**Kick-off: remote-controlled crop sprayer**

Spraying contractors and small cooperatives want their people out of the spray. We will build a remote-controlled four-wheel boom sprayer for wheat, maize and rice, 200 a year.

**Spraying.** Carry 400 L (400 kg) and cover 9 m. Apply at least 150 L/ha at 5 km/h and 3 bar; spray lines must stand 6 bar. Nozzle height must adjust from 0.70 to 1.35 m from the handset.

**Fields.** Existing wheel tracks lie 1,500 mm apart. Each tyre may press a strip 50 mm wide, and each wheel with its leg may be 260 mm wide in the crop. Leave 850 mm clear between the tracks. Headlands are 4 m deep; the machine must move over to its next pass there with the boom open. Lanes allow 2.7 m folded, and one person folds it without tools. Boom ends will hit posts and must survive.

**Ground.** Reckon rolling resistance at a tenth of the weight. Climb 10 % continuously and 25 % briefly. Stay parked on 25 % with the power off.

**Mass and energy.** Aim for 500 kg empty. Plan on 3 kW average and two hours per fill or charge. Farms have a 16 A socket. Any main electric supply is 60 V nominal, to suit our dealers' equipment.

**Environment.** Mud, sun, farm chemicals, 40 °C; electrics to IP54.

**Safety.** The operator stands at the field's edge and must see ahead and behind. A lost signal, or anyone beside the machine, must be able to stop it.

**Cost.** Works cost of 15,000 euros, with 60,000 euros for all tooling.

**Means.** We are a small farm-machinery works that cuts, welds, machines, paints and assembles. Forges, foundries of every kind, plastics and rubber moulders, extruders, spring makers, electronics assemblers and the usual component dealers are within reach.

## Design

**1. What the field asks of one wheel**

I expect the machine to come out heavier than the brief hopes, so I size it at 975 kg full, or 9.56 kN.

- Static wheel load is 2.4 kN. A rigid frame in ruts can stand on two diagonal wheels, which makes 4.8 kN.
- A wheel slides sideways at about 0.6 × 2.4 kN, so I take 1.5 kN of side force at the ground.
- The 10 % grade needs 9.56 × (0.1 + 0.1) = 1.9 kN of pull. The 25 % bank needs 3.25 kN.

**2. Power that can turn with the wheel**

An engine with hydraulics refuels fast, but four steered wheels would each need pressure hoses. A shaft or chain down each leg would have to cross the steering axis. I choose a battery and a motor in each hub, so only one 10 mm cable passes the steering.

- A 1 kW, 3,000 rpm motor drives an 80:1 cycloidal gearbox: 3.18 × 80 × 0.85 = 216 N m, and 37.5 rpm or 5.65 km/h on an 800 mm wheel.
- Four wheels pull 4 × 215 / 0.4 = 2.15 kN continuously and 4.0 kN at the 400 N m peak.
- A spring-applied 4 N m brake gives at least 320 N m at the wheel. Parking on 25 % needs 232 N m with all four wheels loaded, which it holds, but 464 N m on two diagonal ones, which it doesn't.
- Six M10 hold the gearbox carrier. At 25 kN each they grip 6 × 25 × 0.15 × 32 mm = 720 N m. A round and a diamond pin only locate it.

**3. A leg that fits between rows**

A one-sided leg of 50 × 30 × 4 tube would see (1.5 kN × 825 + 4.8 kN × 90) / 4,650 mm³ = 360 MPa, past S355's yield. A heavier leg could carry that, but the hub's bearings would still have to take the whole tilt from one side. Two such tines form a fork and carry the side moment mainly as push and pull, at most 1.5 × 825 / 183 = 6.8 kN each. The fork is 3 mm wider than the drive, and shims fill the gap.

The rim carries a 36 mm solid rubber tyre, which cannot puncture on stubble.

**4. Sideways on the headland**

Turning round with an open boom needs far more than 4 m. Instead all four wheels steer ±90°. The machine moves along its boom's length, then drives back with the boom trailing.

- A 200 W motor, 300:1 worm and 2:1 chain give 0.64 × 600 × 0.45 = 173 N m, with 340 N m peak. Scrubbing a 200 mm contact needs about 0.6 × 2.4 kN × 50 mm = 72 N m, or 144 N m on a diagonal wheel.
- The worm holds the angle without a brake. Pegs stop the leg at ±95°, before the cable winds up.
- The hollow 50 mm kingpin sees 1.5 kN × 925 / 11,500 mm³ = 121 MPa at its lower taper roller bearing.

**5. A rigid frame for ruts**

A pivoting axle would keep four wheels loaded, but it adds a second beam, a joint and stops, all of them mass. I weld two 80 × 80 × 4 beams to two 40 × 80 × 3 rails. On two diagonal wheels a beam carries 4.8 kN × 318 / 28,300 mm³ = 54 MPa in bending at the rail.

The rail ends are worse: up to 2.4 × 1.5 / 0.824 × 0.96 = 4.2 kN m, or 313 MPa in the plain tube. Knee plates lower that to about 134 MPa at the weld; the rail's highest stress is then 229 MPa, at the knees' tips. The welds' fatigue life must still be worked out, and the knees lengthened if it is short.

**6. Liquid kept low**

A plain box between the two equipment bays would stand 0.69 m high, with its liquid centred 1.38 m above the ground. An inverted T spreads under both bays and brings that to 1.24 m. Inside its 6 mm wall are about 262 + 103 + 52 = 417 L, less ribs and roundings: an estimated 409 L. It lies on six straps with 8 mm of play a side, between rubber buffers.

A 30 L/min pump feeds three section valves; surplus stirs the tank. Sixteen 110-02 tips, 570 mm apart, cover 9.12 m and pass about 12.8 L/min.

**7. A boom that stays upright**

A vertical slide would have to run in mud and spray. Pinned 855 mm arms with a level link 120 mm below them keep the boom upright over ±33°, or 931 mm.

The actuator uses 245 of its 250 mm stroke. Its shortest lever, 157 mm, comes at the bottom. With 60 kg taken wholly at the boom, it needs 60 × 9.81 × 0.855 × cos 33° / 0.157 = 2.7 kN of its 5 kN.

The wings fold back by hand onto 12 mm index plungers. Powered folding would add two actuators for a job done twice a day. The centre profile has a 4 mm wall, because folded wings load it through the link; the wings have 2 mm.

**8. Tips that give way**

A shear pin would end the day's work. Here a spring draws a cross pin into a 40° V. The spring gives 45 N/mm × 14 mm = 630 N, so the V resists with 630 × tan 40° × 0.020 = 10.6 N m at first. With friction and rising spring force I expect release near 17 N m, and return from 60°.

**9. Tooling that 200 machines can repay**

- Frame, legs, wheels and lift: mostly sawn tube and laser-cut plate, welded in jigs. Bearing seats are bored after welding.
- Drive cases, 800 a year: sand cast in A356 with 2° draft, then milled. A die-casting die would take too much of the tooling money.
- Tank: rotationally moulded HDPE, which gives a hollow part from one simple mould.
- Lids and steering covers: vacuum-formed ASA with 5° and 3° draft. Injection tools for 570 × 840 mm lids would use up the budget.
- Decks, panels and bays: 5052 sheet, to save mass.
- Bought: motors, gearboxes, bearings, actuator, pump, valves, battery and electronics.

**10. Wiring and stopping**

The 60 V, 100 Ah battery sits in the rear bay and the controls in the front bay, under gasketed covers. Charging at 25 A takes about four hours from an ordinary socket. Cables follow the rails and hang free across joints.

The controller's relay, the radio's failsafe contact and four stop buttons lie in series. Opening any of them removes torque and closes the brakes. Two buttons are on the rear corners. Someone at the front can't reach those, and the boom bars the way to the front corners, so the boom centre has one near each end. They stand 220 mm above the nozzle tips: 0.92 to 1.57 m above the ground over the brief's nozzle heights. The rear mast's camera looks ahead over the machine, and the front mast's looks behind.

**Assembly**

1. Weld and coat the structures; mould the tyres onto the wheels.
2. Build each drive, then each corner with fork, steering and drive.
3. Dowel and bolt the corners to the frame.
4. Lower in the tank, set its buffers, and screw on the decks.
5. Fit pump, valves, bays, battery and controls.
6. Pin on level link, lift frame, actuator and boom; hang wings and tips.
7. Fit masts, cables and hoses, then covers, lids and panels.

For service, each corner unbolts and its leads unplug. For towing, two jack screws draw off each brake.

**Check against the brief**

- 400 L: not shown. An estimated 409 L leaves only 2 % for foam and moulding scatter, so the tank's tower must be raised.
- 9 m: met, 9.12 m. 150 L/ha: met, 168 at 5 km/h and 3 bar.
- 6 bar: pipes see 0.6 × 22 / 3 = 4.4 MPa; hoses and joints to be tested.
- Nozzle height: met, every nozzle covers 602 to 1,518 mm.
- Tracks: met, 1,500 mm. Tyre: met, 36 mm. Leg: met, 228 mm over the crown's plugs.
- Clearance: met under the machine's body, 958 mm at the drain cock; the boom hangs as low as it is set.
- Headland: met, 3.51 m long. Folded width: met, 2.38 m. Hand folding: met.
- Struck boom ends: to be tested.
- 5 km/h and grades: met by calculation with all four wheels loaded; soft soil to be tested. On two diagonal ones 25 % is missed: 3.25 × 0.4 / 2 = 650 N m each against 400, which takes stronger motors and gearboxes.
- Parking on 25 %: missed. Four loaded wheels hold, but on two diagonal ones each needs 2 × 232 = 464 N m against 320. That takes brakes of at least 464 / 80 = 5.8 N m, and gearboxes rated to hold them, at some cost in mass and money. Before release both must be chosen and fitted into a leg that stays within 260 mm; the model doesn't have them.
- 500 kg empty: missed; I estimate 575 kg, and the stronger motors, brakes and gearboxes and the larger battery will add to it. I know no cheap way to shed 75 kg or more, so I ask the buyer: is that acceptable, or are lighter, dearer parts throughout worth their price?
- Two hours: 6 kWh / 3 kW = 2.0 h with no reserve; to be tested. An aged battery falls short, so a larger one must be chosen. 60 V: met. 16 A socket: met, about 1.8 of 3.7 kW.
- IP54, chemicals, sun and heat: to be tested, once the drives' temperature is worked out: their hub bearing seats stay tight only to 70 °C.
- View and stopping: provided on the machine, with stop buttons at the rear corners and on the boom centre, but the handset and its screen are still to be chosen; to be tested.
- Cost and tooling: not costed; quotes must settle both before release. Stock sections, simple moulds and hand folding serve them.

Open before release:

- Narrow tyres may sink in wet rice. Sinkage must be worked out; the brief leaves room for 50 mm tyres.
- The inner hub bearing sees about 9.3 kN in a side shock, close to its static rating of about 10 kN. A diagonal wheel could double that, so it needs a stronger bearing.
- The boom centre has an estimated 206 MPa against 240 at 2.5 g, folded and lowered; fatigue at its screw holes isn't worked out yet.
- Below −16° of lift, a front wheel steered past 37° meets a folded wing, so the boom must travel level or raised. The controller must enforce this, with switches on the wings that the model lacks.
- The flat tank floor keeps some liquid when the boom end points downhill; it needs a fall to the sump.

design.py (build123d, millimetres) builds the pieces and their assembly, and ends with product, the parts list, where each made piece names the folder of its shop programs. Its other words: bodies: what moves as one, the first standing still; joins: how the copies of a body hold; joints: a tree, each at 0 in the pose drawn; stops: copies that meet at the end of a range; loops: pins that close a linkage; couples: gears, screws, belts and cables; followers: pushed along until they touch; rolls: how it runs on the floor; springs: their two ends; cables: drawn only; order: each copy with the way it comes from, and how far; show: about six seconds of the product at work; along: threaded on before the wire is fixed; carries: the load of its use; yearly: how many are made in a year; spec: the ratings, loads, sizes and flows of such a product; drives: what moves each axis; tools: tool points with their payload. Part 1 of 5:

FILE: design.py
"""Remote-controlled four-wheel crop sprayer, 400 L, 9 m. X runs to the boom end, called the front; Y to the left, Z up from the ground."""

import math
from functools import cache, partial

from build123d import *


# ---------------------------------------------------------------- sizes
# Tubes are (width, height, wall), seen along their axis. Turned pieces are steps of (diameter, z of the step's end).
WHEELBASE, TRACK, WHEEL_D = 2000, 1500, 800
CORNER_X, CORNER_Y, AXLE_Z = WHEELBASE / 2, TRACK / 2, WHEEL_D / 2
PITCH = {3: 0.5, 4: 0.7, 5: 0.8, 6: 1, 8: 1.25, 10: 1.5, 12: 1.75}
CLEAR, COUNTERSINK = {3: 3.4, 4: 4.5, 5: 5.5, 6: 6.6, 8: 9, 10: 11, 12: 13.5}, 9.2
RIVET_NUTS, STUD = {5: (7.5, 16), 6: (9, 12)}, (6, 20)  # by thread: hole, length as set; the decks' clinch studs

# Frame
BEAM, RAIL, FRAME_Z = (80, 80, 4), (40, 80, 3), 1220
FRAME_TOP, RAIL_Y = FRAME_Z + BEAM[0] / 2, 412
RAIL_IN, RAIL_OUT, RAIL_END = RAIL_Y - RAIL[0] / 2, RAIL_Y + RAIL[0] / 2, CORNER_X - BEAM[1] / 2
FLANGE_T, FLANGE_SQUARE, FLANGE_Z, GUSSET, PLATE_T = 12, 120, 1145, 100, 6
GUSSET_X = 31  # a gusset stands under each side wall of the beam
STRAP, STRAP_R, STRAP_X = (8, 60), 54, [250 * (k - 2.5) for k in range(6)]
CORNER_DOWEL, CORNER_DOWEL_X, KNEE = (10, 20), 66, (260, 70)  # the knee's length under the rail, and its depth
STOP_Y, STOP_Z, STOP_PLATE, TANK_BUFFER = 160, 1140, (70, 130, 10), (80, 40, 100)  # the buffer's diameter, rubber and stem
TANK_PLAY = 8  # a side, for the moulding's scatter and its growth in the sun
POST, POST_X, POST_TOP = (25, 25, 3), 296, 1555
POST_Y, POST_MID = RAIL_OUT - POST[1] / 2, POST_X + POST[0] / 2
DECK_T, DECK_END, DECK_HALF, DECK_SCREW_Y = 4, 975, 430, 416
DECK_Z, DECK_START, DECK_SCREW_X = FRAME_TOP + DECK_T, {1: 470, -1: 324}, (500, 700, 880)
PANEL_T, PANEL_END, PANEL_CREST, PANEL_Z = 2, 905, 265, (1085, 1310, 1510)
PANEL_SCREW_X, PANEL_SCREW_Z = (-850, -300, 300, 850), 1450

# Tank: an inverted T that spreads under both bays
TANK_WALL, TANK_HALF, TANK_END, TANK_FLOOR, TANK_LOBE = 6, RAIL_IN - STRAP[0] - TANK_PLAY, 840, 1030, 1254
TANK_TOWER, TANK_TOP, TANK_SHOULDER = 225, 1620, (460, 1460)
TANK_R, TANK_EDGE_R, TANK_INNER_R = 60, 55, 20
RIB_Y, RIB_R, RIB_DEPTH = [118 * (k - 2.5) for k in range(6)], 14, 6  # the middle two run out before the filler ring
FLOOR_RIB_X, FLOOR_RIB_Y = -640, [110 * (k - 2.5) for k in range(6)]  # they end short of the sump, so that the floor drains
FILL_D, CAP_D, CAP_Z = 196, 270, 1662
CAP_THREAD, BASKET_LIP, RING_PCD, RING_SCREWS, PAD_X, PAD_Y = 208, 200, 244, 8, (540, 750), 200
SUMP_X, SUMP_HALF, SUMP_Z, SUMP_R = (-950, -670), 60, (1000, 1115), 16
SUCTION_X, SUCTION_H, DIP_GAP, BOSS_H = -910, 105, 8, dict(outlet=22, drain=14)  # the dip tube ends just over the sump's floor
OUTLET, DRAIN, RETURN = (SUCTION_X, 0, SUMP_Z[1]), (-860, 0, SUMP_Z[0]), (-TANK_END, -240, 1140)
SUCTION_TOP = (*OUTLET[:2], OUTLET[2] + BOSS_H["outlet"] + SUCTION_H)

# Bays and lids
BAY, BAY_T, BAY_X = (320, 630, 300), 2, {1: 635, -1: -486}
BAY_SCREWS = [(x, y) for x in (-100, 100) for y in (-290, 290)]
ENTRY, ENTRY_AT = (124, 34), (-75, 70)  # cable entry: size, and its place along and up the side wall
ENTRY_HOLES = [(21, -44), (5, -24), (8, -11), (10, 5), (7, 21), (5, 35), (5, 48)]  # diameter, place
SUPPLY_HOLES = [(10, ENTRY_HOLES[0][1] + 6 * s) for s in (-1, 1)]  # the battery's two leads
STOP_HOLE = (4, 57)  # the lead to the boom's stop buttons
ENTRIES = {"Cable entry": ENTRY_HOLES + [STOP_HOLE], "Supply entry": SUPPLY_HOLES + ENTRY_HOLES[1:], "Battery entry": SUPPLY_HOLES, "Blank entry": []}
BUTTON_X, BUTTON_Z, WEEP_HOLES = -60, 250, [(-152, 0), (152, 0)]
CHARGE_X, PANEL_HOLE = 55, 22.5  # the battery is charged from outside its sealed bay
PANEL_HOLES = {"Control bay pan": [BUTTON_X], "Battery bay pan": [BUTTON_X, CHARGE_X]}
BAY_RIM, BAY_GASKET, GASKET_GAP = (20, 5), 4, 2.8  # the rim's width and thickness; the foam, free and squeezed
RIM_SCREW = BAY[0] / 2 + BAY_RIM[0] / 2, BAY[1] / 2 - BAY_T + BAY_RIM[0] / 2
BAY_COVER_Z = BAY[2] + BAY_RIM[1] + GASKET_GAP
BAY_COVER_SCREWS = [(s * RIM_SCREW[0], k * RIM_SCREW[1] / 3) for s in (-1, 1) for k in (-3, -1, 1, 3)] + [(50, s * RIM_SCREW[1]) for s in (-1, 1)]
LID_BUFFERS = [(-75, s * RIM_SCREW[1]) for s in (-1, 1)]
HINGE_X, HINGE_Z, HINGE_Y, HINGE_SCREW, HINGE_OPEN = 283, 1560, 330, 14, 70
LID_L, LID_HALF, LID_WALL, LID_DRAFT, LID_R = 570, 420, 3, 5, 12
LID_ROOF = [(0, 57), (342, 71), (LID_L, 35)]
LEAF_FACE, LEAF_SCREW, LID_RISE = 4.5, 26, 5
LID_ARM, LID_ARM_LEGS, LID_ARM_R = (6, 50), (50, 230), 9  # leads the hinge's torque into the roof
LID_BOW, LID_BOW_Z, LID_BOW_R, LID_BOW_SCREW = (4, 20), (32, 66), 6, 46  # stiffens the lid under its crease
LID_SET = LEAF_FACE / math.cos(math.radians(LID_DRAFT)) + LID_RISE * math.tan(math.radians(LID_DRAFT))
BAR_H = 40

# Steering corner; its X runs from the kingpin toward the middle of the machine
BOX, BOX_Z, PAD_T = (160, 160, 3), (941, 1234), 20
BEAM_END = CORNER_Y - BOX[1] / 2 - PAD_T - FLANGE_T
CASE_FLOOR = BOX_Z[1] + PLATE_T
COVER_X, COVER_HALF, COVER_CUT, COVER_Z, COVER_WALL, COVER_DRAFT = (-112, 322), 98, 35, (1228, 1363), 3, 3
COVER_CREASE, COVER_FALL, COVER_CAP_D, COVER_CAP_Z, COVER_DOME = 100, 18, 166, 1412, 10
CHAIN_PITCH, ROLLER_D, TOOTH_W, TEETH, CHAIN_CENTRES = 15.875, 10.16, 9, (26, 13), 207.8  # ISO 606 10B-1, 46 links
SPROCKET_Z, SPROCKET_W, SET_SCREW_Z = 1273, 30, 20
SPROCKETS = {26: dict(hub=76, bore=45, key=(14, 26.3)), 13: dict(hub=46, bore=25, key=(8, 15.8))}  # DIN 6885 keyways
TAKE_UP, JACK, JACK_X, JACK_SCREW = 3, (30, 18), 136, 25  # the gearmotor slides either way to set the chain
GEARMOTOR_PCD, GEARMOTOR_PILOT, GEARMOTOR_FLANGE, WORM_AT, MOTOR_END = 90, 60, 110, (-50, -88), 250
ENCODER_Z, ENCODER_POST, COVER_POSTS, CABLE_HOLE = 1308, 100, (130, 290), (100, 28)
BOSS_SEAT, BOSS_NECK, TAPER_W = 30, 15, 20  # the head boss is only as deep as its bearing, so that the locknut stands free
WEB, WEB_Y = (190, 36, 5), 73  # two webs under the chain case carry the chain's pull into the box's side walls
STEER_RANGE, STEER_STOP, STOP_PEG, STOP_PEG_R = 90, 95, (20, 33), 69  # pegs end the travel before the cable winds up
STOP_BOX, STOP_BOX_Z, STOP_BOX_SCREWS = (72, 48), 1100, [(0, -46), (0, 46)]
KINGPIN_Z, KINGPIN_BORE, KINGPIN_EYE, KINGPIN_KEY, KINGPIN_THREAD = 822, 25, 33, (452, 488), 17
CROWN, CROWN_Z, CROWN_L, CROWN_CABLE = (60, 80, 8), 855, 222, 47  # a thick wall for the tines to stand on
TINE, TINE_Y, FORK_PLAY = (50, 30, 4), 90, 3  # the fork is wider than the drive, and shims fill what is left
TINE_TOP, TINE_FACE = CROWN_Z - CROWN[0] / 2, TINE_Y - TINE[1] / 2

# Wheel and its drive; Z runs outward along the axle from the wheel's middle, Y up the lobe of the case
RIM, RIM_R, TYRE_W, TREAD_R, LUGS, SPOKES, SPOKE = (25, 25, 2.5), 365, 36, 389, 24, 6, (25, 4)
RING_D, RING_T, SPOKE_ROOT, WHEEL_PCD = 236, 10, 120, 204
RING_FINGER = [(105, 40), (165, 20)]  # radius and half width: the ring tapers out along each spoke
HUB_D, HUB_PCD, HUB_SCREWS, GEAR_Z, CARRIER_PCD = 180, 166, 8, (-46, -8), 64
CASE_R, LOBE_R, LOBE_Y, CASE_LEAN, CASE_Z, CASE_WALL, CASE_DRAFT = 94, 72, 150, 15, (26, 33, 69), 9, 2
CASE_BOLT_R = (200, -104)  # the outer tine's two screws, above and below the axle
CASE_SCREWS = [(96, 0), (-96, 0), (79, 100), (-79, 100), (-55, 196), (55, -79)]
STATOR, ROTOR, SPIGOT, ROTOR_SEAT = (170, 124, 36, 66), (122.6, 106, 38, 64), (90.02, -9, 25), (34.98, 30)
SPIGOT_CAST, HUB_SHOULDER, DOWEL, DOWEL_IN = 104, 16, (8, 20), 12
DIAMOND_HEAD, DIAMOND_SHANK, DIAMOND_LAND, DIAMOND_FLANK, DIAMOND_NOSE = (7.99, 10), (6.01, 9), 1.6, 30, (4.8, 6)  # DIN 6321 C: head g6, shank n6
DIAMOND_SEAT, DIAMOND_BORE, DIAMOND_DRILL = (9, 0.5), (5.98, 10.5), (5.8, 13.5)  # the pin's shoulder is sunk, so that its nose clears the floor of the carrier's hole
HUB_SEATS = 124.92, 61.96  # shrunk on hot; in aluminium they stay tight to 70 C, and the bearings have C4 play for it
ROTOR_BEARING_Z, OIL_PLUGS = (-1, 20), (22.5, 202.5)
BRAKE_PCD, DRIVER_Y, DRIVER_SCREW, WIRE_NOTCH, BREATHER_AT = 72, 140, 30, (20, 54), (-25, 190)
PLUG_Y, PLUG_Z, PLUG_THREAD, PLUG_SEAT, PLUG_L = 219, 50, 20, 29, 58

# Lift
LIFT_X, LIFT_Z, LINK_DROP, ARM_L, ARM_Y, LIFT_RANGE = 1075, 1265, 120, 855, 495, 33
ARM, ARM_TAIL, CROSSBAR_X, LINK = (40, 40, 3), 25, (290, 745), (25, 25, 2)
CROSSBARS = {"Lever crossbar": (40, 40, 5), "Lift crossbar": ARM}  # walls
SLEEVE_D, SLEEVE_L, LUG_T, LUG_GAP, LUG_R, LIFT_PIN, SMALL_PIN = 30, 44, 8, 46, 22, 18, 16
LUG_EYES = {"Lift lug": LIFT_Z - FRAME_Z, "Link lug": FRAME_Z - LIFT_Z + LINK_DROP}  # above and below the cross beam's middle
PIN_SHIM = 2  # under each clip: shims, more or fewer as the lugs were welded
LEVER, LEVER_L, LEVER_X, LEVER_LEAN, LEVER_EYE = (60, 40, 3), 370, 300, 10, 50
BRACE = ((283, 135), (470, 5), 28)
TOWER_Y, TOWER_T, RAM_FOOT, RAM_SHUT, RAM_STROKE, RAM_EYE = 90, 8, (866, 1385), 400, 250, 36
TOWER = [(845, 1290), (900, FRAME_TOP), (1040, FRAME_TOP), (1040, 1140), (1180, 1140), (1180, 1165), (1045, 1465), (845, 1465)]

# Boom. It sprays leading or trailing: a struck tip swings clear either way, and its spring and V-cam bring it back.
BOOM_X, BOOM_Z, PROFILE = 2000, 1280, (80, 40, 4)
WING_PROFILE = (*PROFILE[:2], 2)  # the centre carries the folded wings' moment to the level link, so it is thick and they are thin
FOLD_Y, TIP_Y, SOCKET, SOCKET_L, SOCKET_BOLTS = 975, 2983, (90, 50, 4), 100, (25, 75)
SOCKET_PLAY = (SOCKET[1] - PROFILE[1]) / 2 - SOCKET[2]  # a side; gap-filling acrylic adhesive beds the profile
SOCKET_X = BOOM_X + SOCKET_PLAY  # the profile is clamped to the socket's back wall
FOLD_GAP, FOLD_OVER = 1, 0.7  # the wing's stops stand back, in mm and degrees, so that its sag can't load the latch
WING_END = TIP_Y - PLATE_T / 2
WING_MID = (FOLD_Y + FOLD_GAP + WING_END) / 2
FOLD_BACK, LATCH_R, LATCH_HOLE, HINGE_T, BUSH = 25, 60, 12.5, 12, (22, 30, 2)
KNUCKLE_Z = {-1: 31, 1: 30}  # the wing rests on its lower bush, with 1 of play above
TIP_X, BARREL, BARREL_Z, TIP_ARM_T, HOLDER, HOLDER_Y, HOLDER_SCREWS = 65, (40, 9), (-108, -22), 10, (38, 6), (7, 97), (20, 70)
TIP_ARM_Z, TIP_RANGE, TIP_TONGUE, TIP_PLATE_Z = -128, (-75, 183), (23, 45), -76  # the end plate's tongue, from the pin, is the stop at both ends
CAM_SLOPE, CAM_DEPTH, CAM_PIN, TIP_BUSH = 40, 16, (8, 40), 16  # a V across the barrel's foot seats the tip open and folded
CAM_ROOT, CAM_PIN_HOLE = BARREL_Z[0] + CAM_DEPTH, CAM_PIN[0] - 0.03
CAM_PIN_Z = CAM_ROOT - CAM_PIN[0] / 2 / math.cos(math.radians(CAM_SLOPE))
TIP_DROP = CAM_PIN_Z + CAM_PIN[0] / 2 - BARREL_Z[0]
TIP_SPRING = dict(wire=5, outer=32, active_coils=7, free_length=82, fitted_length=68)  # 630 N seated: the tip gives way at 17 N m, and returns from 60 degrees
TIP_SPRING_Z = BARREL_Z[1] + BUSH[2]
TIP_SHOULDER = TIP_SPRING_Z + TIP_SPRING["fitted_length"] - TIP_ARM_Z
TIP_THREAD = TIP_SHOULDER + 4, TIP_SHOULDER + 28
BOOM_PLATE, BOOM_SCREW_Y, BOOM_CLAMP_T = (8, 130, 80), 48, 10
BOOM_STOP_Y = 700  # a stop button on the front of the boom centre, near each end
BOOM_STOP_SCREWS = [s * BOOM_STOP_Y + y for s in (-1, 1) for _, y in STOP_BOX_SCREWS]
LINK_PLATE_T, LINK_SCREWS = 12, [(y * BOOM_SCREW_Y, z * 22) for y in (-1, 1) for z in (-1, 1)]  # two rows of M10 carry the folded wings' moment
PIPE, PIPE_DROP, CLAMP_H, NOZZLE_PITCH, SADDLE_DROP = (25, 1.5), 85, 45, 570, 38
NOZZLE_Y = [NOZZLE_PITCH * (k + 0.5) for k in range(8)]
PIPES = {
    "Centre pipe": dict(span=(-900, 900), nozzles=[s * y for y in NOZZLE_Y[:2] for s in (-1, 1)], feeds=[(180, -1)], clamps=[-610, 0, 610]),
    "Wing pipe": dict(span=(1240, 2840), nozzles=NOZZLE_Y[2:5], feeds=[(1330, -1), (2700, 1)], clamps=[WING_MID - 400, WING_MID + 400]),
    "Tip pipe": dict(span=(2994, 4320), nozzles=NOZZLE_Y[5:], feeds=[(3100, -1)], clamps=[]),
}

# Masts
MAST, MAST_X, MAST_Z, MAST_CLAMPS = (25, 2), 905, (1300, 2120), (1325, 1440)
MAST_Y, MAST_BRACKET_T = TOWER_Y - CLAMP_H, 10
AERIAL_MAST, AERIAL_X, AERIAL_TOP, AERIAL_SCREWS = (50, 25, 3), -198, 2045, (1965, 2015)

# Liquid and electric units on the decks, and their screws
PUMP_AT, PUMP_SCREWS, PUMP_H = (-728, 60), [(x, y) for x in (-63, 63) for y in (20, 200)], 85
REGULATOR_AT, REGULATOR_SCREWS = (-728, -240), [(-40, 45), (-40, -45), (45, 45)]
METER_AT, METER_SCREWS = (828, -200), [(24, -25), (24, 25)]
VALVES_AT, VALVES_SCREWS, VALVE_Y = (828, 260), [(42, -35), (42, 35)], (-70, 0, 70)
JUNCTION_AT, JUNCTION_SCREWS = (-858, 290), [(42, -100), (-42, -100), (-42, 100)]
RETURN_X, PORT_H, PUMP_INLET = -944, 40, -85
TRAY, BOARD, BOARD_AT, BOARD_LIFT = (300, 604, 5), (80, 100, 1.6), (85, 0), 10
BOARD_HOLES = [(x * (BOARD[0] / 2 - 5), y * (BOARD[1] / 2 - 5)) for x in (-1, 1) for y in (-1, 1)]
GROMMETS = {"Drive grommet": (16, 10, PLATE_T), "Encoder grommet": (16, 5, PLATE_T), "Crown grommet": (24, 18, CROWN[2]), "Suction grommet": (40, 31, DECK_T), "Return grommet": (25, 19, DECK_T)}  # hole, bore, plate
SOCKETS = dict(supply=(32, -34), valves=(32, -16), stop=(32, 20), can=(-33, 28), radio=(-33, 10), meter=(-33, -14), reset=(-33, -31))  # pin 1 of each plug on the board
MODULES = {  # what it is, length, width, height, grams, places on the tray
    "Steering driver": ("brushless servo driver 200 W, 5 W loss, CAN, with encoder input", (104, 56, 32), 260, [(88, y) for y in (-246, -180, 180, 246)]),
    "Lift driver": ("H-bridge driver 24 V 20 A, CAN, with potentiometer input", (104, 56, 28), 220, [(88, -114)]),
    "Pump driver": ("brushless pump driver 450 W, 10 W loss, CAN", (104, 56, 66), 450, [(88, 114)]),
    "Main fuse": ("fuse holder with 150 A 80 V fuse and 5 A branch fuse", (104, 40, 30), 150, [(-88, -215)]),
    "Contactor": ("contactor 200 A 80 V, 12 V coil, with precharge resistor", (90, 56, 62), 450, [(-88, -150)]),
    "Distribution block": ("rail of plug-in terminals: two-pole bus 200 A, branch fuses and signal terminals", (48, 400, 45), 900, [(6, 0)]),
    "Brake chopper": ("brake chopper 75 V with 2 ohm resistor, 3 kJ a stop", (110, 64, 40), 420, [(-88, -76)]),
    "Stop relay": ("safety relay, 12 V coil, two force-guided contacts 6 A", (90, 36, 30), 120, [(-88, 260)]),
    "Lift converter": ("DC-DC converter 60 V to 24 V 20 A", (120, 76, 42), 600, [(-84, 6)]),
    "Control converter": ("DC-DC converter 60 V to 12 V 10 A", (98, 70, 32), 320, [(-88, 92)]),
    "Radio receiver": ("radio receiver 12 V 2.4 GHz with failsafe relay contact", (84, 44, 20), 70, [(-88, 160)]),
    "Video transmitter": ("two-channel video transmitter 12 V 5.8 GHz", (90, 44, 24), 110, [(-88, 216)]),
}
TERMINAL_GAP = 7
TERMINALS = {  # each lead has its own plug on the distribution block: its diameter, from right to left
    "steer 0": 5, "minus": 10, "steer 1": 5, "motor 1": 8, "encoder 1": 5, "plus": 10, "right drive": 10, "lift": 3, "chopper": 6, "lift converter": 5, "can": 3, "stop return": 3, "loom": 20,
    "control": 4, "pump feed": 6, "pump motor": 8, "left drive": 10, "stop loop": 3, "encoder 2": 5, "motor 2": 8, "steer 2": 5, "video": 3, "brakes": 4, "steer 3": 5,
}

# ---------------------------------------------------------------- tools of drawing
UP, DOWN, AHEAD, BACK, LEFT, RIGHT = (0, 0, 1), (0, 0, -1), (1, 0, 0), (-1, 0, 0), (0, 1, 0), (0, -1, 0)
LOW, SIDES, CUT = (Align.CENTER, Align.CENTER, Align.MIN), (-1, 1), Mode.SUBTRACT
ALONG = {"X": Plane.YZ, "Y": Plane.ZX, "Z": Plane.XY}


def sin(angle):
    return math.sin(math.radians(angle))


def cos(angle):
    return math.cos(math.radians(angle))


def at(origin=(0, 0, 0), z=UP, x=None):
    """The place whose Z points along z, and whose X along x."""
    return Plane(origin, x_dir=x or (LEFT if abs(z[0]) > 0.9 else AHEAD), z_dir=z).location


def pattern(d, count, z=0, start=0):
    """Points on a pitch circle."""
    return [(d / 2 * cos(start + 360 * k / count), d / 2 * sin(start + 360 * k / count), z) for k in range(count)]


def level(points, z):
    return [(p[0], p[1], z) for p in points]


def rod(d, length, starts, way=UP, mode=Mode.ADD):
    with Locations(*[at(p, way) for p in starts]):
        Cylinder(d / 2, length, align=LOW, mode=mode)


def disc(d, z0, z1, mode=Mode.ADD):
    rod(d, z1 - z0, [(0, 0, z0)], mode=mode)


def drill(d, depth, mouths, way=DOWN):
    rod(d, depth, mouths, way, CUT)


def tap(size, depth, mouths, way=DOWN):
    """Blind tapped holes, drilled three pitches deeper."""
    drill(size, depth, mouths, way)
    drill(round(size - PITCH[size] + 0.01, 1), depth + 3 * PITCH[size], mouths, way)


def block(xs, ys, zs, mode=Mode.ADD, r=0):
    with BuildSketch(Plane.XY.offset(min(zs))) as plan:
        with Locations((sum(xs) / 2, sum(ys) / 2)):
            size = abs(xs[1] - xs[0]), abs(ys[1] - ys[0])
            RectangleRounded(*size, r) if r else Rectangle(*size)
    extrude(plan.sketch, abs(zs[1] - zs[0]), mode=mode)


def hexagon(flats, z0, z1, mode=Mode.ADD):
    with BuildSketch(Plane.XY.offset(z0)) as plan:
        RegularPolygon(flats / 2, 6, major_radius=False)
    extrude(plan.sketch, z1 - z0, mode=mode)


def outline(points, r=0, plane=Plane.XY):
    """A polygon with its corners rounded by r, or by a point's own third number."""
    with BuildSketch() as sketch:
        Polygon(*[p[:2] for p in points], align=None)
        for p in points:
            if radius := p[2] if len(p) > 2 else r:
                fillet(sketch.vertices().sort_by_distance((*p[:2], 0))[0], radius)
    face = sketch.sketch.face()
    return plane * (face if face.normal_at().Z > 0 else -face)


def hull(*circles):
    """The outline of a band round circles (x, y, r), given counterclockwise; r = 0 is a corner."""
    runs = []
    for (x0, y0, r0), (x1, y1, r1) in zip(circles, circles[1:] + circles[:1]):
        out = math.degrees(math.atan2(y1 - y0, x1 - x0) - math.acos((r0 - r1) / math.hypot(x1 - x0, y1 - y0)))
        runs.append(((x0 + r0 * cos(out), y0 + r0 * sin(out)), (x1 + r1 * cos(out), y1 + r1 * sin(out))))
    with BuildSketch() as sketch:
        with BuildLine():
            for (a, b), (c, _), (_, _, r) in zip(runs, runs[1:] + runs[:1], circles[1:] + circles[:1]):
                run = Line(a, b)
                if r:
                    TangentArc(b, c, tangent=run % 1)
        make_face()
    return sketch.sketch


def corner_r(size):
    return 1.5 * size[2]


def section(size, plane):
    """A stock tube's section: (width, height, wall), or (diameter, wall)."""
    with BuildSketch(plane) as sketch:
        if len(size) == 2:
            Circle(size[0] / 2)
            Circle(size[0] / 2 - size[1], mode=CUT)
        else:
            w, h, wall = size
            RectangleRounded(w, h, corner_r(size))
            RectangleRounded(w - 2 * wall, h - 2 * wall, corner_r(size) - wall, mode=CUT)
    return sketch.sketch


def tube(size, axis, start, end):
    extrude(section(size, ALONG[axis].offset(start)), end - start)


def contour(start, steps, lead=0.5, inside=False):
    """(diameter, z) along the outside or the bore of a turned piece, with a lead-in chamfer on every edge."""
    points, grow, sizes = [], 1 if inside else -1, [None, *(d for d, _ in steps), None]
    for (d, end), before, after in zip(steps, sizes, sizes[2:]):
        a, b = (0 if not d else lead if n is None else min(lead, max((n - d) * grow / 4, 0)) for n in (before, after))
        points += [(d + 2 * grow * a, start), (d, start + a)] if a else [(d, start)]
        points += [(d, end - b), (d + 2 * grow * b, end)] if b else [(d, end)]
        start = end
    return points


def turned(outside, inside=None, mode=Mode.ADD):
    inside = inside or [(0, outside[0][1]), (0, outside[-1][1])]
    revolve(outline([(d / 2, z) for d, z in outside + inside[::-1]], plane=Plane.XZ), Axis.Z, mode=mode)


def pin_contour(d, grip):
    """A headed pivot pin with the groove for its DIN 6799 clip."""
    groove, width, grip = CLIP[0], CLIP[2] + 0.05, grip + PIN_SHIM
    points = contour(-4, [(d + 8, 0), (d - 0.1, grip + 6)], 1)
    return points[:-2] + [(d - 0.1, grip + 0.4), (groove, grip + 0.4), (groove, grip + 0.4 + width), (d - 0.1, grip + 0.4 + width)] + points[-2:]


ROTOR_KNURL = (18.08, 45, 36)  # under the rotor cup: diameter, from, to
CLIP = (12, 23, 1.3)  # DIN 6799: groove, outside, thickness
PINS = {  # diameter, grip
    "Lift pin": (LIFT_PIN, LUG_GAP + 2 * LUG_T),
    "Ram foot pin": (SMALL_PIN, 2 * (TOWER_Y + TOWER_T)),
    "Ram eye pin": (SMALL_PIN, LEVER[1] + 2 * PLATE_T),
    "Wing pin": (SMALL_PIN, SOCKET[0] + 2 * HINGE_T),
}
BOSSES = {"Bearing boss": BOSS_SEAT, "Head boss": TAPER_W}
ROTOR_GAP = ROTOR_BEARING_Z[0] + 10, ROTOR_BEARING_Z[1]
TURNED = {  # outside, bore
    "Kingpin": (contour(0, [(49.9, 63), (60, 93), (50.02, 116)], 1)[:-1] + contour(120, [(49.98, 451), (44.97, 483), (39.97, 517)], 1)[1:], contour(0, [(KINGPIN_BORE, 517)], 1.5, True)),
    **{name: (contour(0, [(106, seat), (100, seat + BOSS_NECK)], 1), contour(0, [(79.95, seat), (72, seat + BOSS_NECK)], 1, True)) for name, seat in BOSSES.items()},
    "Hub flange": (contour(GEAR_Z[1], [(HUB_D, RING_T / 2), (228, 24)], 1), contour(GEAR_Z[1], [(152, -5), (116, -2), (HUB_SEATS[0], 24)], 0.5, True)),
    "Hub cap": (contour(-74, [(90, -58), (HUB_D, GEAR_Z[0])], 1), contour(-74, [(HUB_SEATS[1], -52), (55, -49), (152, GEAR_Z[0])], 0.5, True)),
    "Stub axle": (contour(-TINE_FACE, [(45, -66), (35.01, -50)], 1), None),
    "Rotor shaft": (contour(-28, [(11.97, -9), (17.01, 30), (22, 35), ROTOR_KNURL[:2], (11.97, 62)]), None),
    "Rotor cup": (contour(35, [(112, ROTOR[2]), (ROTOR[1] - 0.05, ROTOR[3])]), contour(35, [(18, 44), (98, ROTOR[3])], 0.5, True)),
    "Bearing spacer": (contour(ROTOR_GAP[0], [(34.9, ROTOR_GAP[1])]), contour(ROTOR_GAP[0], [(30, ROTOR_GAP[1])], 0.5, True)),
    "Rotor spacer": (contour(ROTOR_GAP[0], [(22, ROTOR_GAP[1])]), contour(ROTOR_GAP[0], [(17.1, ROTOR_GAP[1])], 0.5, True)),
    "Seal ring": (contour(HUB_SHOULDER, [(100, SPIGOT[2])]), contour(HUB_SHOULDER, [(90.1, SPIGOT[2])], 0.5, True)),
    "Pivot sleeve": (contour(-SLEEVE_L / 2, [(SLEEVE_D, SLEEVE_L / 2)]), contour(-SLEEVE_L / 2, [(24, SLEEVE_L / 2)], 0.5, True)),
    "Ram boss": (contour(0, [(30, TOWER_Y - RAM_EYE / 2 - 1)], 1), contour(0, [(SMALL_PIN + 0.2, TOWER_Y - RAM_EYE / 2 - 1)], 0.5, True)),
    "Hinge bush": (contour(-BUSH[2], [(BUSH[1], 0), (BUSH[0] + 0.1, HINGE_T)]), contour(-BUSH[2], [(SMALL_PIN + 0.1, HINGE_T)], 0.5, True)),
    "Tip pin": (contour(-3, [(24, 0), (SMALL_PIN - 0.1, TIP_SHOULDER), (12, TIP_THREAD[1])], 1), None),
    **{name: (pin_contour(*size), None) for name, size in PINS.items()},
}
SHAFT_FLATS = [(-28, -11), (47, 62)]  # 1 deep, for the sun gear and the brake hub


# ---------------------------------------------------------------- frame
@cache
def make_cross_beam():
    with BuildPart() as p:
        tube(BEAM, "Y", -BEAM_END, BEAM_END)
    return p.part


@cache
def make_rail():
    with BuildPart() as p:
        tube(RAIL, "X", -RAIL_END, RAIL_END)
        drill(RIVET_NUTS[6][0], RAIL[2], [(s * x, DECK_SCREW_Y - RAIL_Y, RAIL[1] / 2) for x in DECK_SCREW_X for s in SIDES])
        drill(RIVET_NUTS[6][0], RAIL[2], [(x, RAIL[0] / 2, 0) for x in PANEL_SCREW_X], RIGHT)
        drill(8, RAIL[2], [(s * (RAIL_END - 40), 0, -RAIL[1] / 2) for s in SIDES], UP)  # vents and drains
    return p.part


def flange_bolts(z):
    return [(x * FLANGE_SQUARE / 2, y * FLANGE_SQUARE / 2, z) for x in SIDES for y in SIDES]


def corner_dowels(z):
    return [(s * CORNER_DOWEL_X, 0, z) for s in SIDES]


@cache
def make_corner_flange():
    half, top = BOX[0] / 2, FRAME_TOP + 8 - FLANGE_Z
    with BuildPart() as p:
        extrude(outline([(-half, -half), (half, -half), (half, half), (BEAM[1] / 2 + 8, top), (-BEAM[1] / 2 - 8, top), (-half, half)], 8), FLANGE_T)
        drill(CLEAR[12], FLANGE_T, flange_bolts(FLANGE_T))
        drill(CORNER_DOWEL[0] + 0.1, FLANGE_T, corner_dowels(FLANGE_T))
        drill(20, FLANGE_T, [(0, FRAME_Z - FLANGE_Z, FLANGE_T)])  # vents the beam
    return p.part


@cache
def make_corner_gusset():
    with BuildPart() as p:
        extrude(outline([(8, 0), (GUSSET, 0), (GUSSET, 10), (10, GUSSET), (0, GUSSET), (0, 8)]), PLATE_T)
    return p.part


STRAP_HALF, STRAP_LEG = RAIL_IN - STRAP[0] / 2, FRAME_TOP - 12 - TANK_FLOOR


@cache
def make_cradle_strap():
    t, width = STRAP
    with BuildPart() as p:
        extrude(outline([(-RAIL_IN, STRAP_LEG), (-RAIL_IN, -t, STRAP_R + t), (RAIL_IN, -t, STRAP_R + t), (RAIL_IN, STRAP_LEG),
                         (RAIL_IN - t, STRAP_LEG), (RAIL_IN - t, 0, STRAP_R), (t - RAIL_IN, 0, STRAP_R), (t - RAIL_IN, STRAP_LEG)], plane=Plane.YZ), width / 2, both=True)
    return p.part


@cache
def make_rail_knee():
    """Runs under the rail's inner wall and across the beam, and deepens their joint."""
    long, deep = KNEE
    with BuildPart() as p:
        extrude(outline([(-long, 0), (-long, -6), (-20, -deep, 60), (BEAM[1] / 2, -deep, 30), (BEAM[1] - 6, -20), (BEAM[1] - 6, 0)]), PLATE_T)
    return p.part


@cache
def make_tank_stop():
    wide, high, t = STOP_PLATE
    with BuildPart() as p:
        block((-wide / 2, wide / 2), (-25, high - 25), (0, t), r=10)
        drill(12, t, [(0, 0, t)])
    return p.part


@cache
def make_hinge_post():
    with BuildPart() as p:
        tube(POST, "Z", 0, POST_TOP - FRAME_TOP)
        drill(RIVET_NUTS[6][0], POST[0], [(POST[0] / 2, 0, POST_TOP - BAR_H / 2 - FRAME_TOP)], BACK)
        drill(RIVET_NUTS[6][0], POST[2], [(0, POST[1] / 2, PANEL_SCREW_Z - FRAME_TOP)], RIGHT)
        drill(6, POST[2], [(0, -POST[1] / 2, 10)], LEFT)  # drain
    return p.part


@cache
def make_lift_lug(name):
    reach = LIFT_X - CORNER_X - BEAM[1] / 2
    with BuildPart() as p:
        extrude(hull((0, -30, 0), (12, -30, 0), (reach, LUG_EYES[name], LUG_R), (0, 34, 0)), LUG_T)
        drill(LIFT_PIN + 0.2, LUG_T, [(reach, LUG_EYES[name], LUG_T)])
    return p.part


@cache
def make_tower_cheek():
    with BuildPart() as p:
        extrude(outline([(x - CORNER_X, z - FRAME_TOP, 10 if z > FRAME_TOP or x > LIFT_X else 0) for x, z in TOWER]), TOWER_T)
        drill(SMALL_PIN + 0.2, TOWER_T, [(RAM_FOOT[0] - CORNER_X, RAM_FOOT[1] - FRAME_TOP, TOWER_T)])
        drill(CLEAR[8], TOWER_T, [(MAST_X - CORNER_X, z - FRAME_TOP, TOWER_T) for z in MAST_CLAMPS])
        drill(34, TOWER_T, [(LIFT_X - CORNER_X, LIFT_Z - LINK_DROP - FRAME_TOP, TOWER_T)])  # the link's pin goes in here
    return p.part


@cache
def make_mast_bracket():
    x, (low, high) = CORNER_X - MAST_X, (z - FRAME_TOP for z in MAST_CLAMPS)
    with BuildPart() as p:
        extrude(outline([(-30, 0), (30, 0), (x + 20, low - 25, 10), (x + 20, high + 18, 10), (x - 20, high + 18, 10), (-30, 15)]), MAST_BRACKET_T)
        drill(CLEAR[8], MAST_BRACKET_T, [(x, z, MAST_BRACKET_T) for z in (low, high)])
    return p.part


@cache
def make_aerial_mast():
    with BuildPart() as p:
        tube(AERIAL_MAST, "Z", 0, AERIAL_TOP - FRAME_TOP)
        drill(RIVET_NUTS[6][0], AERIAL_MAST[2], [(0, AERIAL_MAST[1] / 2, z - FRAME_TOP) for z in AERIAL_SCREWS], RIGHT)
    return p.part


@cache
def make_camera_mast():
    with BuildPart() as p:
        tube(MAST, "Z", 0, MAST_Z[1] - MAST_Z[0])
    return p.part


def about(centre, points, z):
    return [(centre[0] + x, centre[1] + y, z) for x, y in points]


DECK_UNITS = {1: {"Flow meter": (METER_AT, METER_SCREWS), "Valve bank": (VALVES_AT, VALVES_SCREWS)},
              -1: {"Pump": (PUMP_AT, PUMP_SCREWS), "Regulator": (REGULATOR_AT, REGULATOR_SCREWS), "Junction box": (JUNCTION_AT, JUNCTION_SCREWS)}}


def deck_studs(end, z):
    return [stud for centre, screws in [((BAY_X[end], 0), BAY_SCREWS), *DECK_UNITS[end].values()] for stud in about(centre, screws, z)]


def deck(end, notch):
    """A deck plate: screwed to the rails, resting on the beam."""
    near, far, (deep, y0, y1) = end * DECK_START[end], end * DECK_END, notch
    extrude(outline([(near, -DECK_HALF), (far, -DECK_HALF), (far, y0), (deep, y0), (deep, y1), (far, y1), (far, DECK_HALF), (near, DECK_HALF)], 5), DECK_T)
    drill(CLEAR[6], DECK_T, [(end * x, s * DECK_SCREW_Y, DECK_T) for x in DECK_SCREW_X for s in SIDES])
    drill(STUD[0], DECK_T, deck_studs(end, DECK_T))
    drill(10, DECK_T, about((BAY_X[end], 0), WEEP_HOLES, DECK_T))


@cache
def make_front_deck():
    with BuildPart() as p:
        deck(1, (TOWER[0][0], -TOWER_Y - 16, TOWER_Y + 16))
    return p.part


@cache
def make_rear_deck():
    with BuildPart() as p:
        deck(-1, (25 - MAST_X, TOWER_Y - 10, TOWER_Y + 16))
        drill(GROMMETS["Suction grommet"][0], DECK_T, [(SUCTION_X, OUTLET[1], DECK_T)])
        drill(GROMMETS["Return grommet"][0], DECK_T, [(RETURN_X, RETURN[1], DECK_T)])
    return p.part


PANEL_SCREWS = [(x, FRAME_Z) for x in PANEL_SCREW_X] + [(s * POST_MID, PANEL_SCREW_Z) for s in SIDES]


@cache
def make_side_panel():
    hem, end, crest = (z - FRAME_Z for z in PANEL_Z)
    with BuildPart() as p:
        extrude(outline([(-PANEL_END, hem), (PANEL_END, hem), (PANEL_END, end), (PANEL_CREST, crest, 200), (-PANEL_CREST, crest, 200), (-PANEL_END, end)], 15), PANEL_T)
        drill(CLEAR[6], PANEL_T, [(x, z - FRAME_Z, PANEL_T) for x, z in PANEL_SCREWS])
    return p.part


# ---------------------------------------------------------------- tank, bays and lids
@cache
def tank_body(inset):
    """The tank's outside, or its room where inset is the wall."""
    big, small, i = TANK_R - inset, TANK_INNER_R + inset, inset
    end, tower, (step, shelf) = TANK_END - i, TANK_TOWER - i, (v - i for v in TANK_SHOULDER)
    side = [(-end, TANK_FLOOR + i, big), (end, TANK_FLOOR + i, big), (end, TANK_LOBE - i, big), (step, TANK_LOBE - i, small), (step, shelf, big),
            (tower, shelf, small), (tower, TANK_TOP - i, big), (-tower, TANK_TOP - i, big), (-tower, TANK_LOBE - i, small), (-end, TANK_LOBE - i, big)]
    out = RIB_R - RIB_DEPTH
    with BuildPart() as sump:
        block((SUMP_X[0] + i, SUMP_X[1] - i), (i - SUMP_HALF, SUMP_HALF - i), (SUMP_Z[0] + i, SUMP_Z[1] - i))
        fillet(sump.edges(), SUMP_R - i)
    x, z = TANK_TOWER + out, TANK_TOP + out
    ribs = []
    for line in ([(-x - 20, z - 150), (-x, z), (x, z), (x + 20, z - 150)], [(x + 20, z - 150), (x, z - 2), (FILL_D / 2, z + 10)]):
        with BuildPart() as rib:
            with BuildLine(Plane.XZ) as path:
                FilletPolyline(*line, radius=TANK_R + out + 4)
            with BuildSketch(Plane(path.line @ 0, z_dir=path.line % 0)):
                Circle(RIB_R + i)
            sweep(path=path.line)
        ribs.append(rib.part)
    with BuildPart() as floor_rib:
        rod(2 * (RIB_R + i), TANK_END - FLOOR_RIB_X + i, [(FLOOR_RIB_X - i, 0, 0)], AHEAD)
        fillet(floor_rib.edges().filter_by(GeomType.CIRCLE).sort_by(Axis.X)[0], RIB_R + i - 2)
    with BuildPart() as p:
        extrude(outline(side, plane=Plane.XZ), TANK_HALF - i, both=True)
        fillet(p.faces().filter_by(Axis.Y).edges(), TANK_EDGE_R - i)
        add(sump.part)
        fillet(p.edges(Select.NEW), 8 + i)
        with Locations(*[(0, y, 0) for y in RIB_Y if abs(y) > CAP_D / 2]):
            add(ribs[0], mode=CUT)
        with Locations(*[Pos(0, y) * Rot(0, 0, a) for y in RIB_Y if abs(y) < CAP_D / 2 for a in (0, 180)]):
            add(ribs[1], mode=CUT)
        with Locations(*[(0, y, TANK_FLOOR - out) for y in FLOOR_RIB_Y]):
            add(floor_rib.part, mode=CUT)
    return p.part


@cache
def make_tank():
    outside, room = tank_body(0), tank_body(TANK_WALL)
    with BuildPart() as p:
        add(outside)
        add(room, mode=CUT)
        drill(25, TANK_WALL, [OUTLET])
        drill(15, TANK_WALL, [DRAIN], UP)
        drill(13, 2 * TANK_WALL, [RETURN], AHEAD)
        drill(FILL_D, TANK_WALL, [(0, 0, TANK_TOP)])
        drill(RIVET_NUTS[5][0], TANK_WALL, pattern(RING_PCD, RING_SCREWS, TANK_TOP))
    return p.part


def bay_outline(inset, plane):
    half, r = BAY[1] / 2 - inset, 2 * BAY_T - inset
    return outline([(-half, inset, r), (half, inset, r), (half, BAY[2]), (-half, BAY[2])], plane=plane)


@cache
def make_bay_pan(name):
    with BuildPart() as p:
        extrude(bay_outline(0, Plane.YZ), BAY[0] / 2, both=True)
        extrude(bay_outline(BAY_T, Plane.YZ), BAY[0] / 2, both=True, mode=CUT)
        with BuildSketch(Plane.XZ):
            with Locations(ENTRY_AT):
                RectangleRounded(*ENTRY, 8)
        extrude(amount=BAY[1], both=True, mode=CUT)
        drill(PANEL_HOLE, BAY_T, [(x, BAY[1] / 2, BUTTON_Z) for x in PANEL_HOLES[name]], RIGHT)
        drill(4, BAY_T, level(WEEP_HOLES, BAY_T))
        drill(CLEAR[6], BAY_T, level(BAY_SCREWS, BAY_T))
    return p.part


@cache
def make_bay_wall():
    with BuildPart() as p:
        extrude(bay_outline(0, Plane.XY), BAY_T)
    return p.part


def bay_top(t, hole, opening=True):
    """A plate as large as the bay's rim, with the holes of the cover's screws."""
    (x, y), half = RIM_SCREW, BAY_RIM[0] / 2
    block((-x - half, x + half), (-y - half, y + half), (0, t), r=half)
    if opening:
        block((half - x, x - half), (half - y, y - half), (0, t), CUT, r=3)
    drill(hole, t, level(BAY_COVER_SCREWS + LID_BUFFERS, t))


@cache
def make_bay_rim():
    with BuildPart() as p:
        bay_top(BAY_RIM[1], 5)
    return p.part


@cache
def make_bay_gasket():
    with BuildPart() as p:
        bay_top(BAY_GASKET, CLEAR[5])
    return p.part


@cache
def make_bay_cover():
    with BuildPart() as p:
        bay_top(BAY_T, CLEAR[5], opening=False)
    return p.part


def module_screws(name):
    x, y, _ = MODULES[name][1]
    return [(s * (x / 2 - 6), 0) if x > y else (0, s * (y / 2 - 6)) for s in SIDES]


@cache
def make_control_tray():
    with BuildPart() as p:
        block((-TRAY[0] / 2, TRAY[0] / 2), (-TRAY[1] / 2, TRAY[1] / 2), (0, TRAY[2]), r=8)
        drill(CLEAR[6], TRAY[2], level(BAY_SCREWS, TRAY[2]))
        drill(3, TRAY[2], about(BOARD_AT, BOARD_HOLES, TRAY[2]))
        drill(4, TRAY[2], [hole for name, unit in MODULES.items() for centre in unit[3] for hole in about(centre, module_screws(name), TRAY[2])])
    return p.part


@cache
def make_controller_board():
    with BuildPart() as p:
        block((-BOARD[0] / 2, BOARD[0] / 2), (-BOARD[1] / 2, BOARD[1] / 2), (0, BOARD[2]))
        drill(3.2, BOARD[2], level(BOARD_HOLES, BOARD[2]))
    return p.part


def roof(points, inset):
    """All above a roof line (x, z), lowered by inset."""
    (x0, z0), (x1, z1), (x2, z2) = points
    slopes = (z1 - z0) / (x1 - x0), (z2 - z1) / (x2 - x1)
    drops = [inset * math.hypot(1, s) for s in slopes]
    crease = x1 + (drops[0] - drops[1]) / (slopes[0] - slopes[1])
    line = [(x, z1 + slopes[k] * (x - x1) - drops[k]) for x, k in ((x0 - 50, 0), (crease, 0), (x2 + 50, 1))]
    return outline(line + [(x2 + 50, z1 + 200), (x0 - 50, z1 + 200)], plane=Plane.XZ)


def drafted(plan, draft, z0, z1):
    """A solid between two outlines, which plan gives for a shrinkage from the one at z = 0."""
    loft([plan(z * sin(draft) / cos(draft), Plane.XY.offset(z)) for z in (z0, z1)], ruled=True)


@cache
def lid_body(inset, below=0):
    """The lid's outside, or the forming tool inside it."""
    def plan(less, plane):
        less += inset / cos(LID_DRAFT)
        return outline([(less, less - LID_HALF), (LID_L - less, less - LID_HALF), (LID_L - less, LID_HALF - less), (less, LID_HALF - less)], plane=plane)

    with BuildPart() as p:
        drafted(plan, LID_DRAFT, -below, 100)
        extrude(roof(LID_ROOF, inset), 2 * LID_HALF, both=True, mode=CUT)
        fillet(p.edges().filter_by(lambda e: e.bounding_box().size.Z > 20 and e.bounding_box().size.X < 20), 2 * LID_R - inset)
        fillet(p.edges().filter_by(lambda e: e.bounding_box().min.Z > 10 and abs(e.center().X - LID_ROOF[1][0]) > 5), LID_R - inset)
    return p.part


LEAF_WAY = (cos(LID_DRAFT), 0, -sin(LID_DRAFT))
LID_HOLES = [(LEAF_FACE * cos(LID_DRAFT) + LEAF_SCREW * sin(LID_DRAFT) - LID_SET, s * HINGE_Y + k * HINGE_SCREW, LEAF_SCREW * cos(LID_DRAFT) - LEAF_FACE * sin(LID_DRAFT) - LID_RISE) for s in SIDES for k in SIDES]


def on_skirt(side, z, inset=0):
    """A point on the lid's side, under the crease, or inset from it."""
    return Vector(LID_ROOF[1][0], side * (LID_HALF - z * sin(LID_DRAFT) / cos(LID_DRAFT)), z) + into_skirt(side) * inset


def into_skirt(side):
    return Vector(0, -side * cos(LID_DRAFT), -sin(LID_DRAFT))


@cache
def make_lid():
    outside, room = lid_body(0), lid_body(LID_WALL, 1)
    with BuildPart() as p:
        add(outside)
        add(room, mode=CUT)
        drill(CLEAR[5], 3 * LID_WALL, [Vector(hole) - Vector(LEAF_WAY) * LID_WALL for hole in LID_HOLES], LEAF_WAY)
        for s in SIDES:
            drill(CLEAR[5], 3 * LID_WALL, [on_skirt(s, LID_BOW_SCREW, -LID_WALL)], tuple(into_skirt(s)))
    return p.part


def lid_bow_line(inset):
    """Feet and corners of a line that runs inset from the bow's outside."""
    foot, top = LID_BOW_Z[0], LID_BOW_Z[1] - inset + (LID_WALL + inset) * sin(LID_DRAFT)
    return [on_skirt(s, z, LID_WALL + inset) for s, z in ((-1, foot), (-1, top), (1, top), (1, foot))]


@cache
def make_lid_bow():
    t, width = LID_BOW
    outer, inner = ([(v.Y, v.Z, (LID_BOW_R + t - inset) * bent) for v, bent in zip(lid_bow_line(inset), (0, 1, 1, 0))] for inset in (0, t))
    with BuildPart() as p:
        extrude(outline(outer + inner[::-1], plane=Plane.YZ.offset(LID_ROOF[1][0])), width / 2, both=True)
        for s in SIDES:
            drill(CLEAR[5], LID_WALL + 2 * t, [on_skirt(s, LID_BOW_SCREW)], tuple(into_skirt(s)))
    return p.part


ROOF_SLOPE = math.degrees(math.atan2(LID_ROOF[1][1] - LID_ROOF[0][1], LID_ROOF[1][0]))
UP_WALL, UP_ROOF = Vector(sin(LID_DRAFT), cos(LID_DRAFT)), Vector(cos(ROOF_SLOPE), sin(ROOF_SLOPE))

def lid_arm_line(inset):
    """Foot, corner and tip (x, z) of a line that runs inset from the lid's hinge wall and its roof."""
    off_wall, off_roof = Vector(UP_WALL.Y, -UP_WALL.X), Vector(UP_ROOF.Y, -UP_ROOF.X)

    def corner(depth):
        return off_wall * depth + UP_WALL * ((depth - (off_wall * depth - Vector(LID_ROOF[0])).dot(off_roof)) / UP_WALL.dot(off_roof))

    heel = corner(LID_WALL)
    return heel - UP_WALL * LID_ARM_LEGS[0] + off_wall * inset, corner(LID_WALL + inset), heel + UP_ROOF * LID_ARM_LEGS[1] + off_roof * inset


@cache
def make_lid_arm():
    t, width = LID_ARM
    outer, inner = ([(v.X, v.Y, r) for v, r in zip(lid_arm_line(inset), (0, LID_ARM_R + t - inset, 0))] for inset in (0, t))
    with BuildPart() as p:
        extrude(outline(outer + inner[::-1], plane=Plane.XZ), width / 2, both=True)
        drill(CLEAR[5], LID_WALL + 2 * t, [(LID_HOLES[0][0], s * HINGE_SCREW, LID_HOLES[0][2]) for s in SIDES], LEAF_WAY)
    return p.part


@cache
def make_hinge_bar():
    with BuildPart() as p:
        block((-RAIL_OUT, RAIL_OUT), (-BAR_H / 2, BAR_H / 2), (0, PLATE_T), r=3)
        drill(CLEAR[6], PLATE_T, [(s * POST_Y, 0, PLATE_T) for s in SIDES])
        drill(5, PLATE_T, [(s * HINGE_Y + k * HINGE_SCREW, 0, PLATE_T) for s in SIDES for k in SIDES])
    return p.part


# ---------------------------------------------------------------- steering corner
@cache
def make_turned(name):
    with BuildPart() as p:
        turned(*TURNED[name])
    return p.part


@cache
def make_kingpin_box():
    with BuildPart() as p:
        tube(BOX, "Z", 0, BOX_Z[1] - BOX_Z[0])
    return p.part


@cache
def make_box_floor():
    half = BOX[0] / 2
    with BuildPart() as p:
        block((-half, half), (-half, half), (0, PLATE_T), r=corner_r(BOX))
        disc(100.4, 0, PLATE_T, CUT)
    return p.part


@cache
def make_corner_pad():
    half = BOX[0] / 2
    with BuildPart() as p:
        block((4 - half, half - 4), (-half, half), (0, PAD_T), r=8)
        disc(110, 0, PAD_T, CUT)
        drill(12, PAD_T, flange_bolts(PAD_T))
        drill(CORNER_DOWEL[0], PAD_T, corner_dowels(PAD_T))
    return p.part


def cover_plan(less, plane, r=0):
    x0, x1, y = COVER_X[0] + less, COVER_X[1] - less, COVER_HALF - less
    cut = COVER_CUT - less * (2 - math.sqrt(2))
    return outline([(x0, cut - y), (x0 + cut, -y), (x1, -y), (x1, y), (x0 + cut, y), (x0, y - cut)], r, plane)


GEARMOTOR_HOLES = pattern(GEARMOTOR_PCD, 4, start=45)


@cache
def make_chain_case_floor():
    with BuildPart() as p:
        extrude(cover_plan(6, Plane.XY, 8), PLATE_T)
        disc(100.4, 0, PLATE_T, CUT)
        with BuildSketch():
            with Locations((CHAIN_CENTRES, 0)):
                SlotCenterToCenter(2 * TAKE_UP, GEARMOTOR_PILOT + 0.5)
                with Locations(*GEARMOTOR_HOLES):
                    SlotCenterToCenter(2 * TAKE_UP, CLEAR[8])
        extrude(amount=PLATE_T, mode=CUT)
        drill(GROMMETS["Drive grommet"][0], PLATE_T, [(CABLE_HOLE[0], s * CABLE_HOLE[1], PLATE_T) for s in SIDES])
        drill(6, PLATE_T, [(x, 0, PLATE_T) for x in (ENCODER_POST, *COVER_POSTS)])
    return p.part


@cache
def make_floor_web():
    long, deep, t = WEB
    with BuildPart() as p:
        extrude(outline([(6, 0), (long, 0), (long, 8), (110, deep, 40), (0, deep), (0, 6)]), t)
    return p.part


@cache
def make_stop_peg():
    with BuildPart() as p:
        disc(STOP_PEG[0], 0, STOP_PEG[1])
    return p.part


@cache
def make_stop_pad():
    half = STOP_BOX_SCREWS[1][1] + 14
    with BuildPart() as p:
        block((-20, 20), (-half, half), (0, PLATE_T), r=6)
        drill(5, PLATE_T, level(STOP_BOX_SCREWS, PLATE_T))
    return p.part


@cache
def make_jack_lug():
    wide, high = JACK
    with BuildPart() as p:
        extrude(outline([(-wide / 2, high / 2, 0), (-wide / 2, -high / 2), (wide / 2, -high / 2), (wide / 2, high / 2, 0)], 6), LUG_T)
        drill(6, LUG_T, [(0, 0, LUG_T)])
    return p.part


@cache
def cover_body(inset, below=0):
    """The steering cover's outside, or the forming tool inside it."""
    high, cap, lean = COVER_Z[1] - COVER_Z[0], COVER_CAP_Z - COVER_Z[0] - inset, sin(COVER_DRAFT) / cos(COVER_DRAFT)
    with BuildPart() as p:
        drafted(lambda less, plane: cover_plan(less + inset / cos(COVER_DRAFT), plane), COVER_DRAFT, -below, high + 10)
        extrude(roof([(COVER_X[0], high - COVER_FALL), (COVER_CREASE, high), (COVER_X[1], high)], inset), 2 * COVER_HALF, both=True, mode=CUT)
        fillet(p.edges().filter_by(lambda e: e.bounding_box().size.Z > 50), 12 - inset)
        fillet(p.edges().filter_by(lambda e: e.bounding_box().min.Z > 10 and abs(e.center().X - COVER_CREASE) > 5), 6 - inset)
        r = COVER_CAP_D / 2 - inset
        revolve(outline([(0, high - 40), (r + (cap - high + 40) * lean - 2, high - 40), (r - 2, cap - COVER_DOME, 12 - inset), (14, cap), (0, cap)], plane=Plane.XZ), Axis.Z)
    return p.part


@cache
def make_steering_cover():
    outside, room = cover_body(0), cover_body(COVER_WALL, 1)
    with BuildPart() as p:
        add(outside)
        add(room, mode=CUT)
        drill(CLEAR[6], COVER_WALL, [(x, 0, COVER_Z[1] - COVER_Z[0]) for x in COVER_POSTS])
    return p.part


@cache
def make_kingpin():
    (start, end), width = KINGPIN_KEY, SPROCKETS[TEETH[0]]["key"][0]
    with BuildPart() as p:
        turned(*TURNED["Kingpin"])
        drill(KINGPIN_BORE, 30, [(0, 30, KINGPIN_EYE)], RIGHT)  # the drive cable leaves here
        with BuildSketch(Plane.YZ.offset(SPROCKETS[TEETH[0]]["bore"] / 2 - 5.5)):
            with Locations((0, (start + end) / 2)):
                SlotOverall(end - start, width, rotation=90)
        extrude(amount=10, mode=CUT)
    return p.part


def pitch_r(teeth):
    return CHAIN_PITCH / 2 / sin(180 / teeth)


def sprocket_contours(teeth):
    size = SPROCKETS[teeth]
    return contour(0, [(round(2 * pitch_r(teeth) + 8), TOOTH_W), (size["hub"], SPROCKET_W)], 1), contour(0, [(size["bore"], SPROCKET_W)], 0.5, True)


SEAT_R, FLANK = 5.2, 22
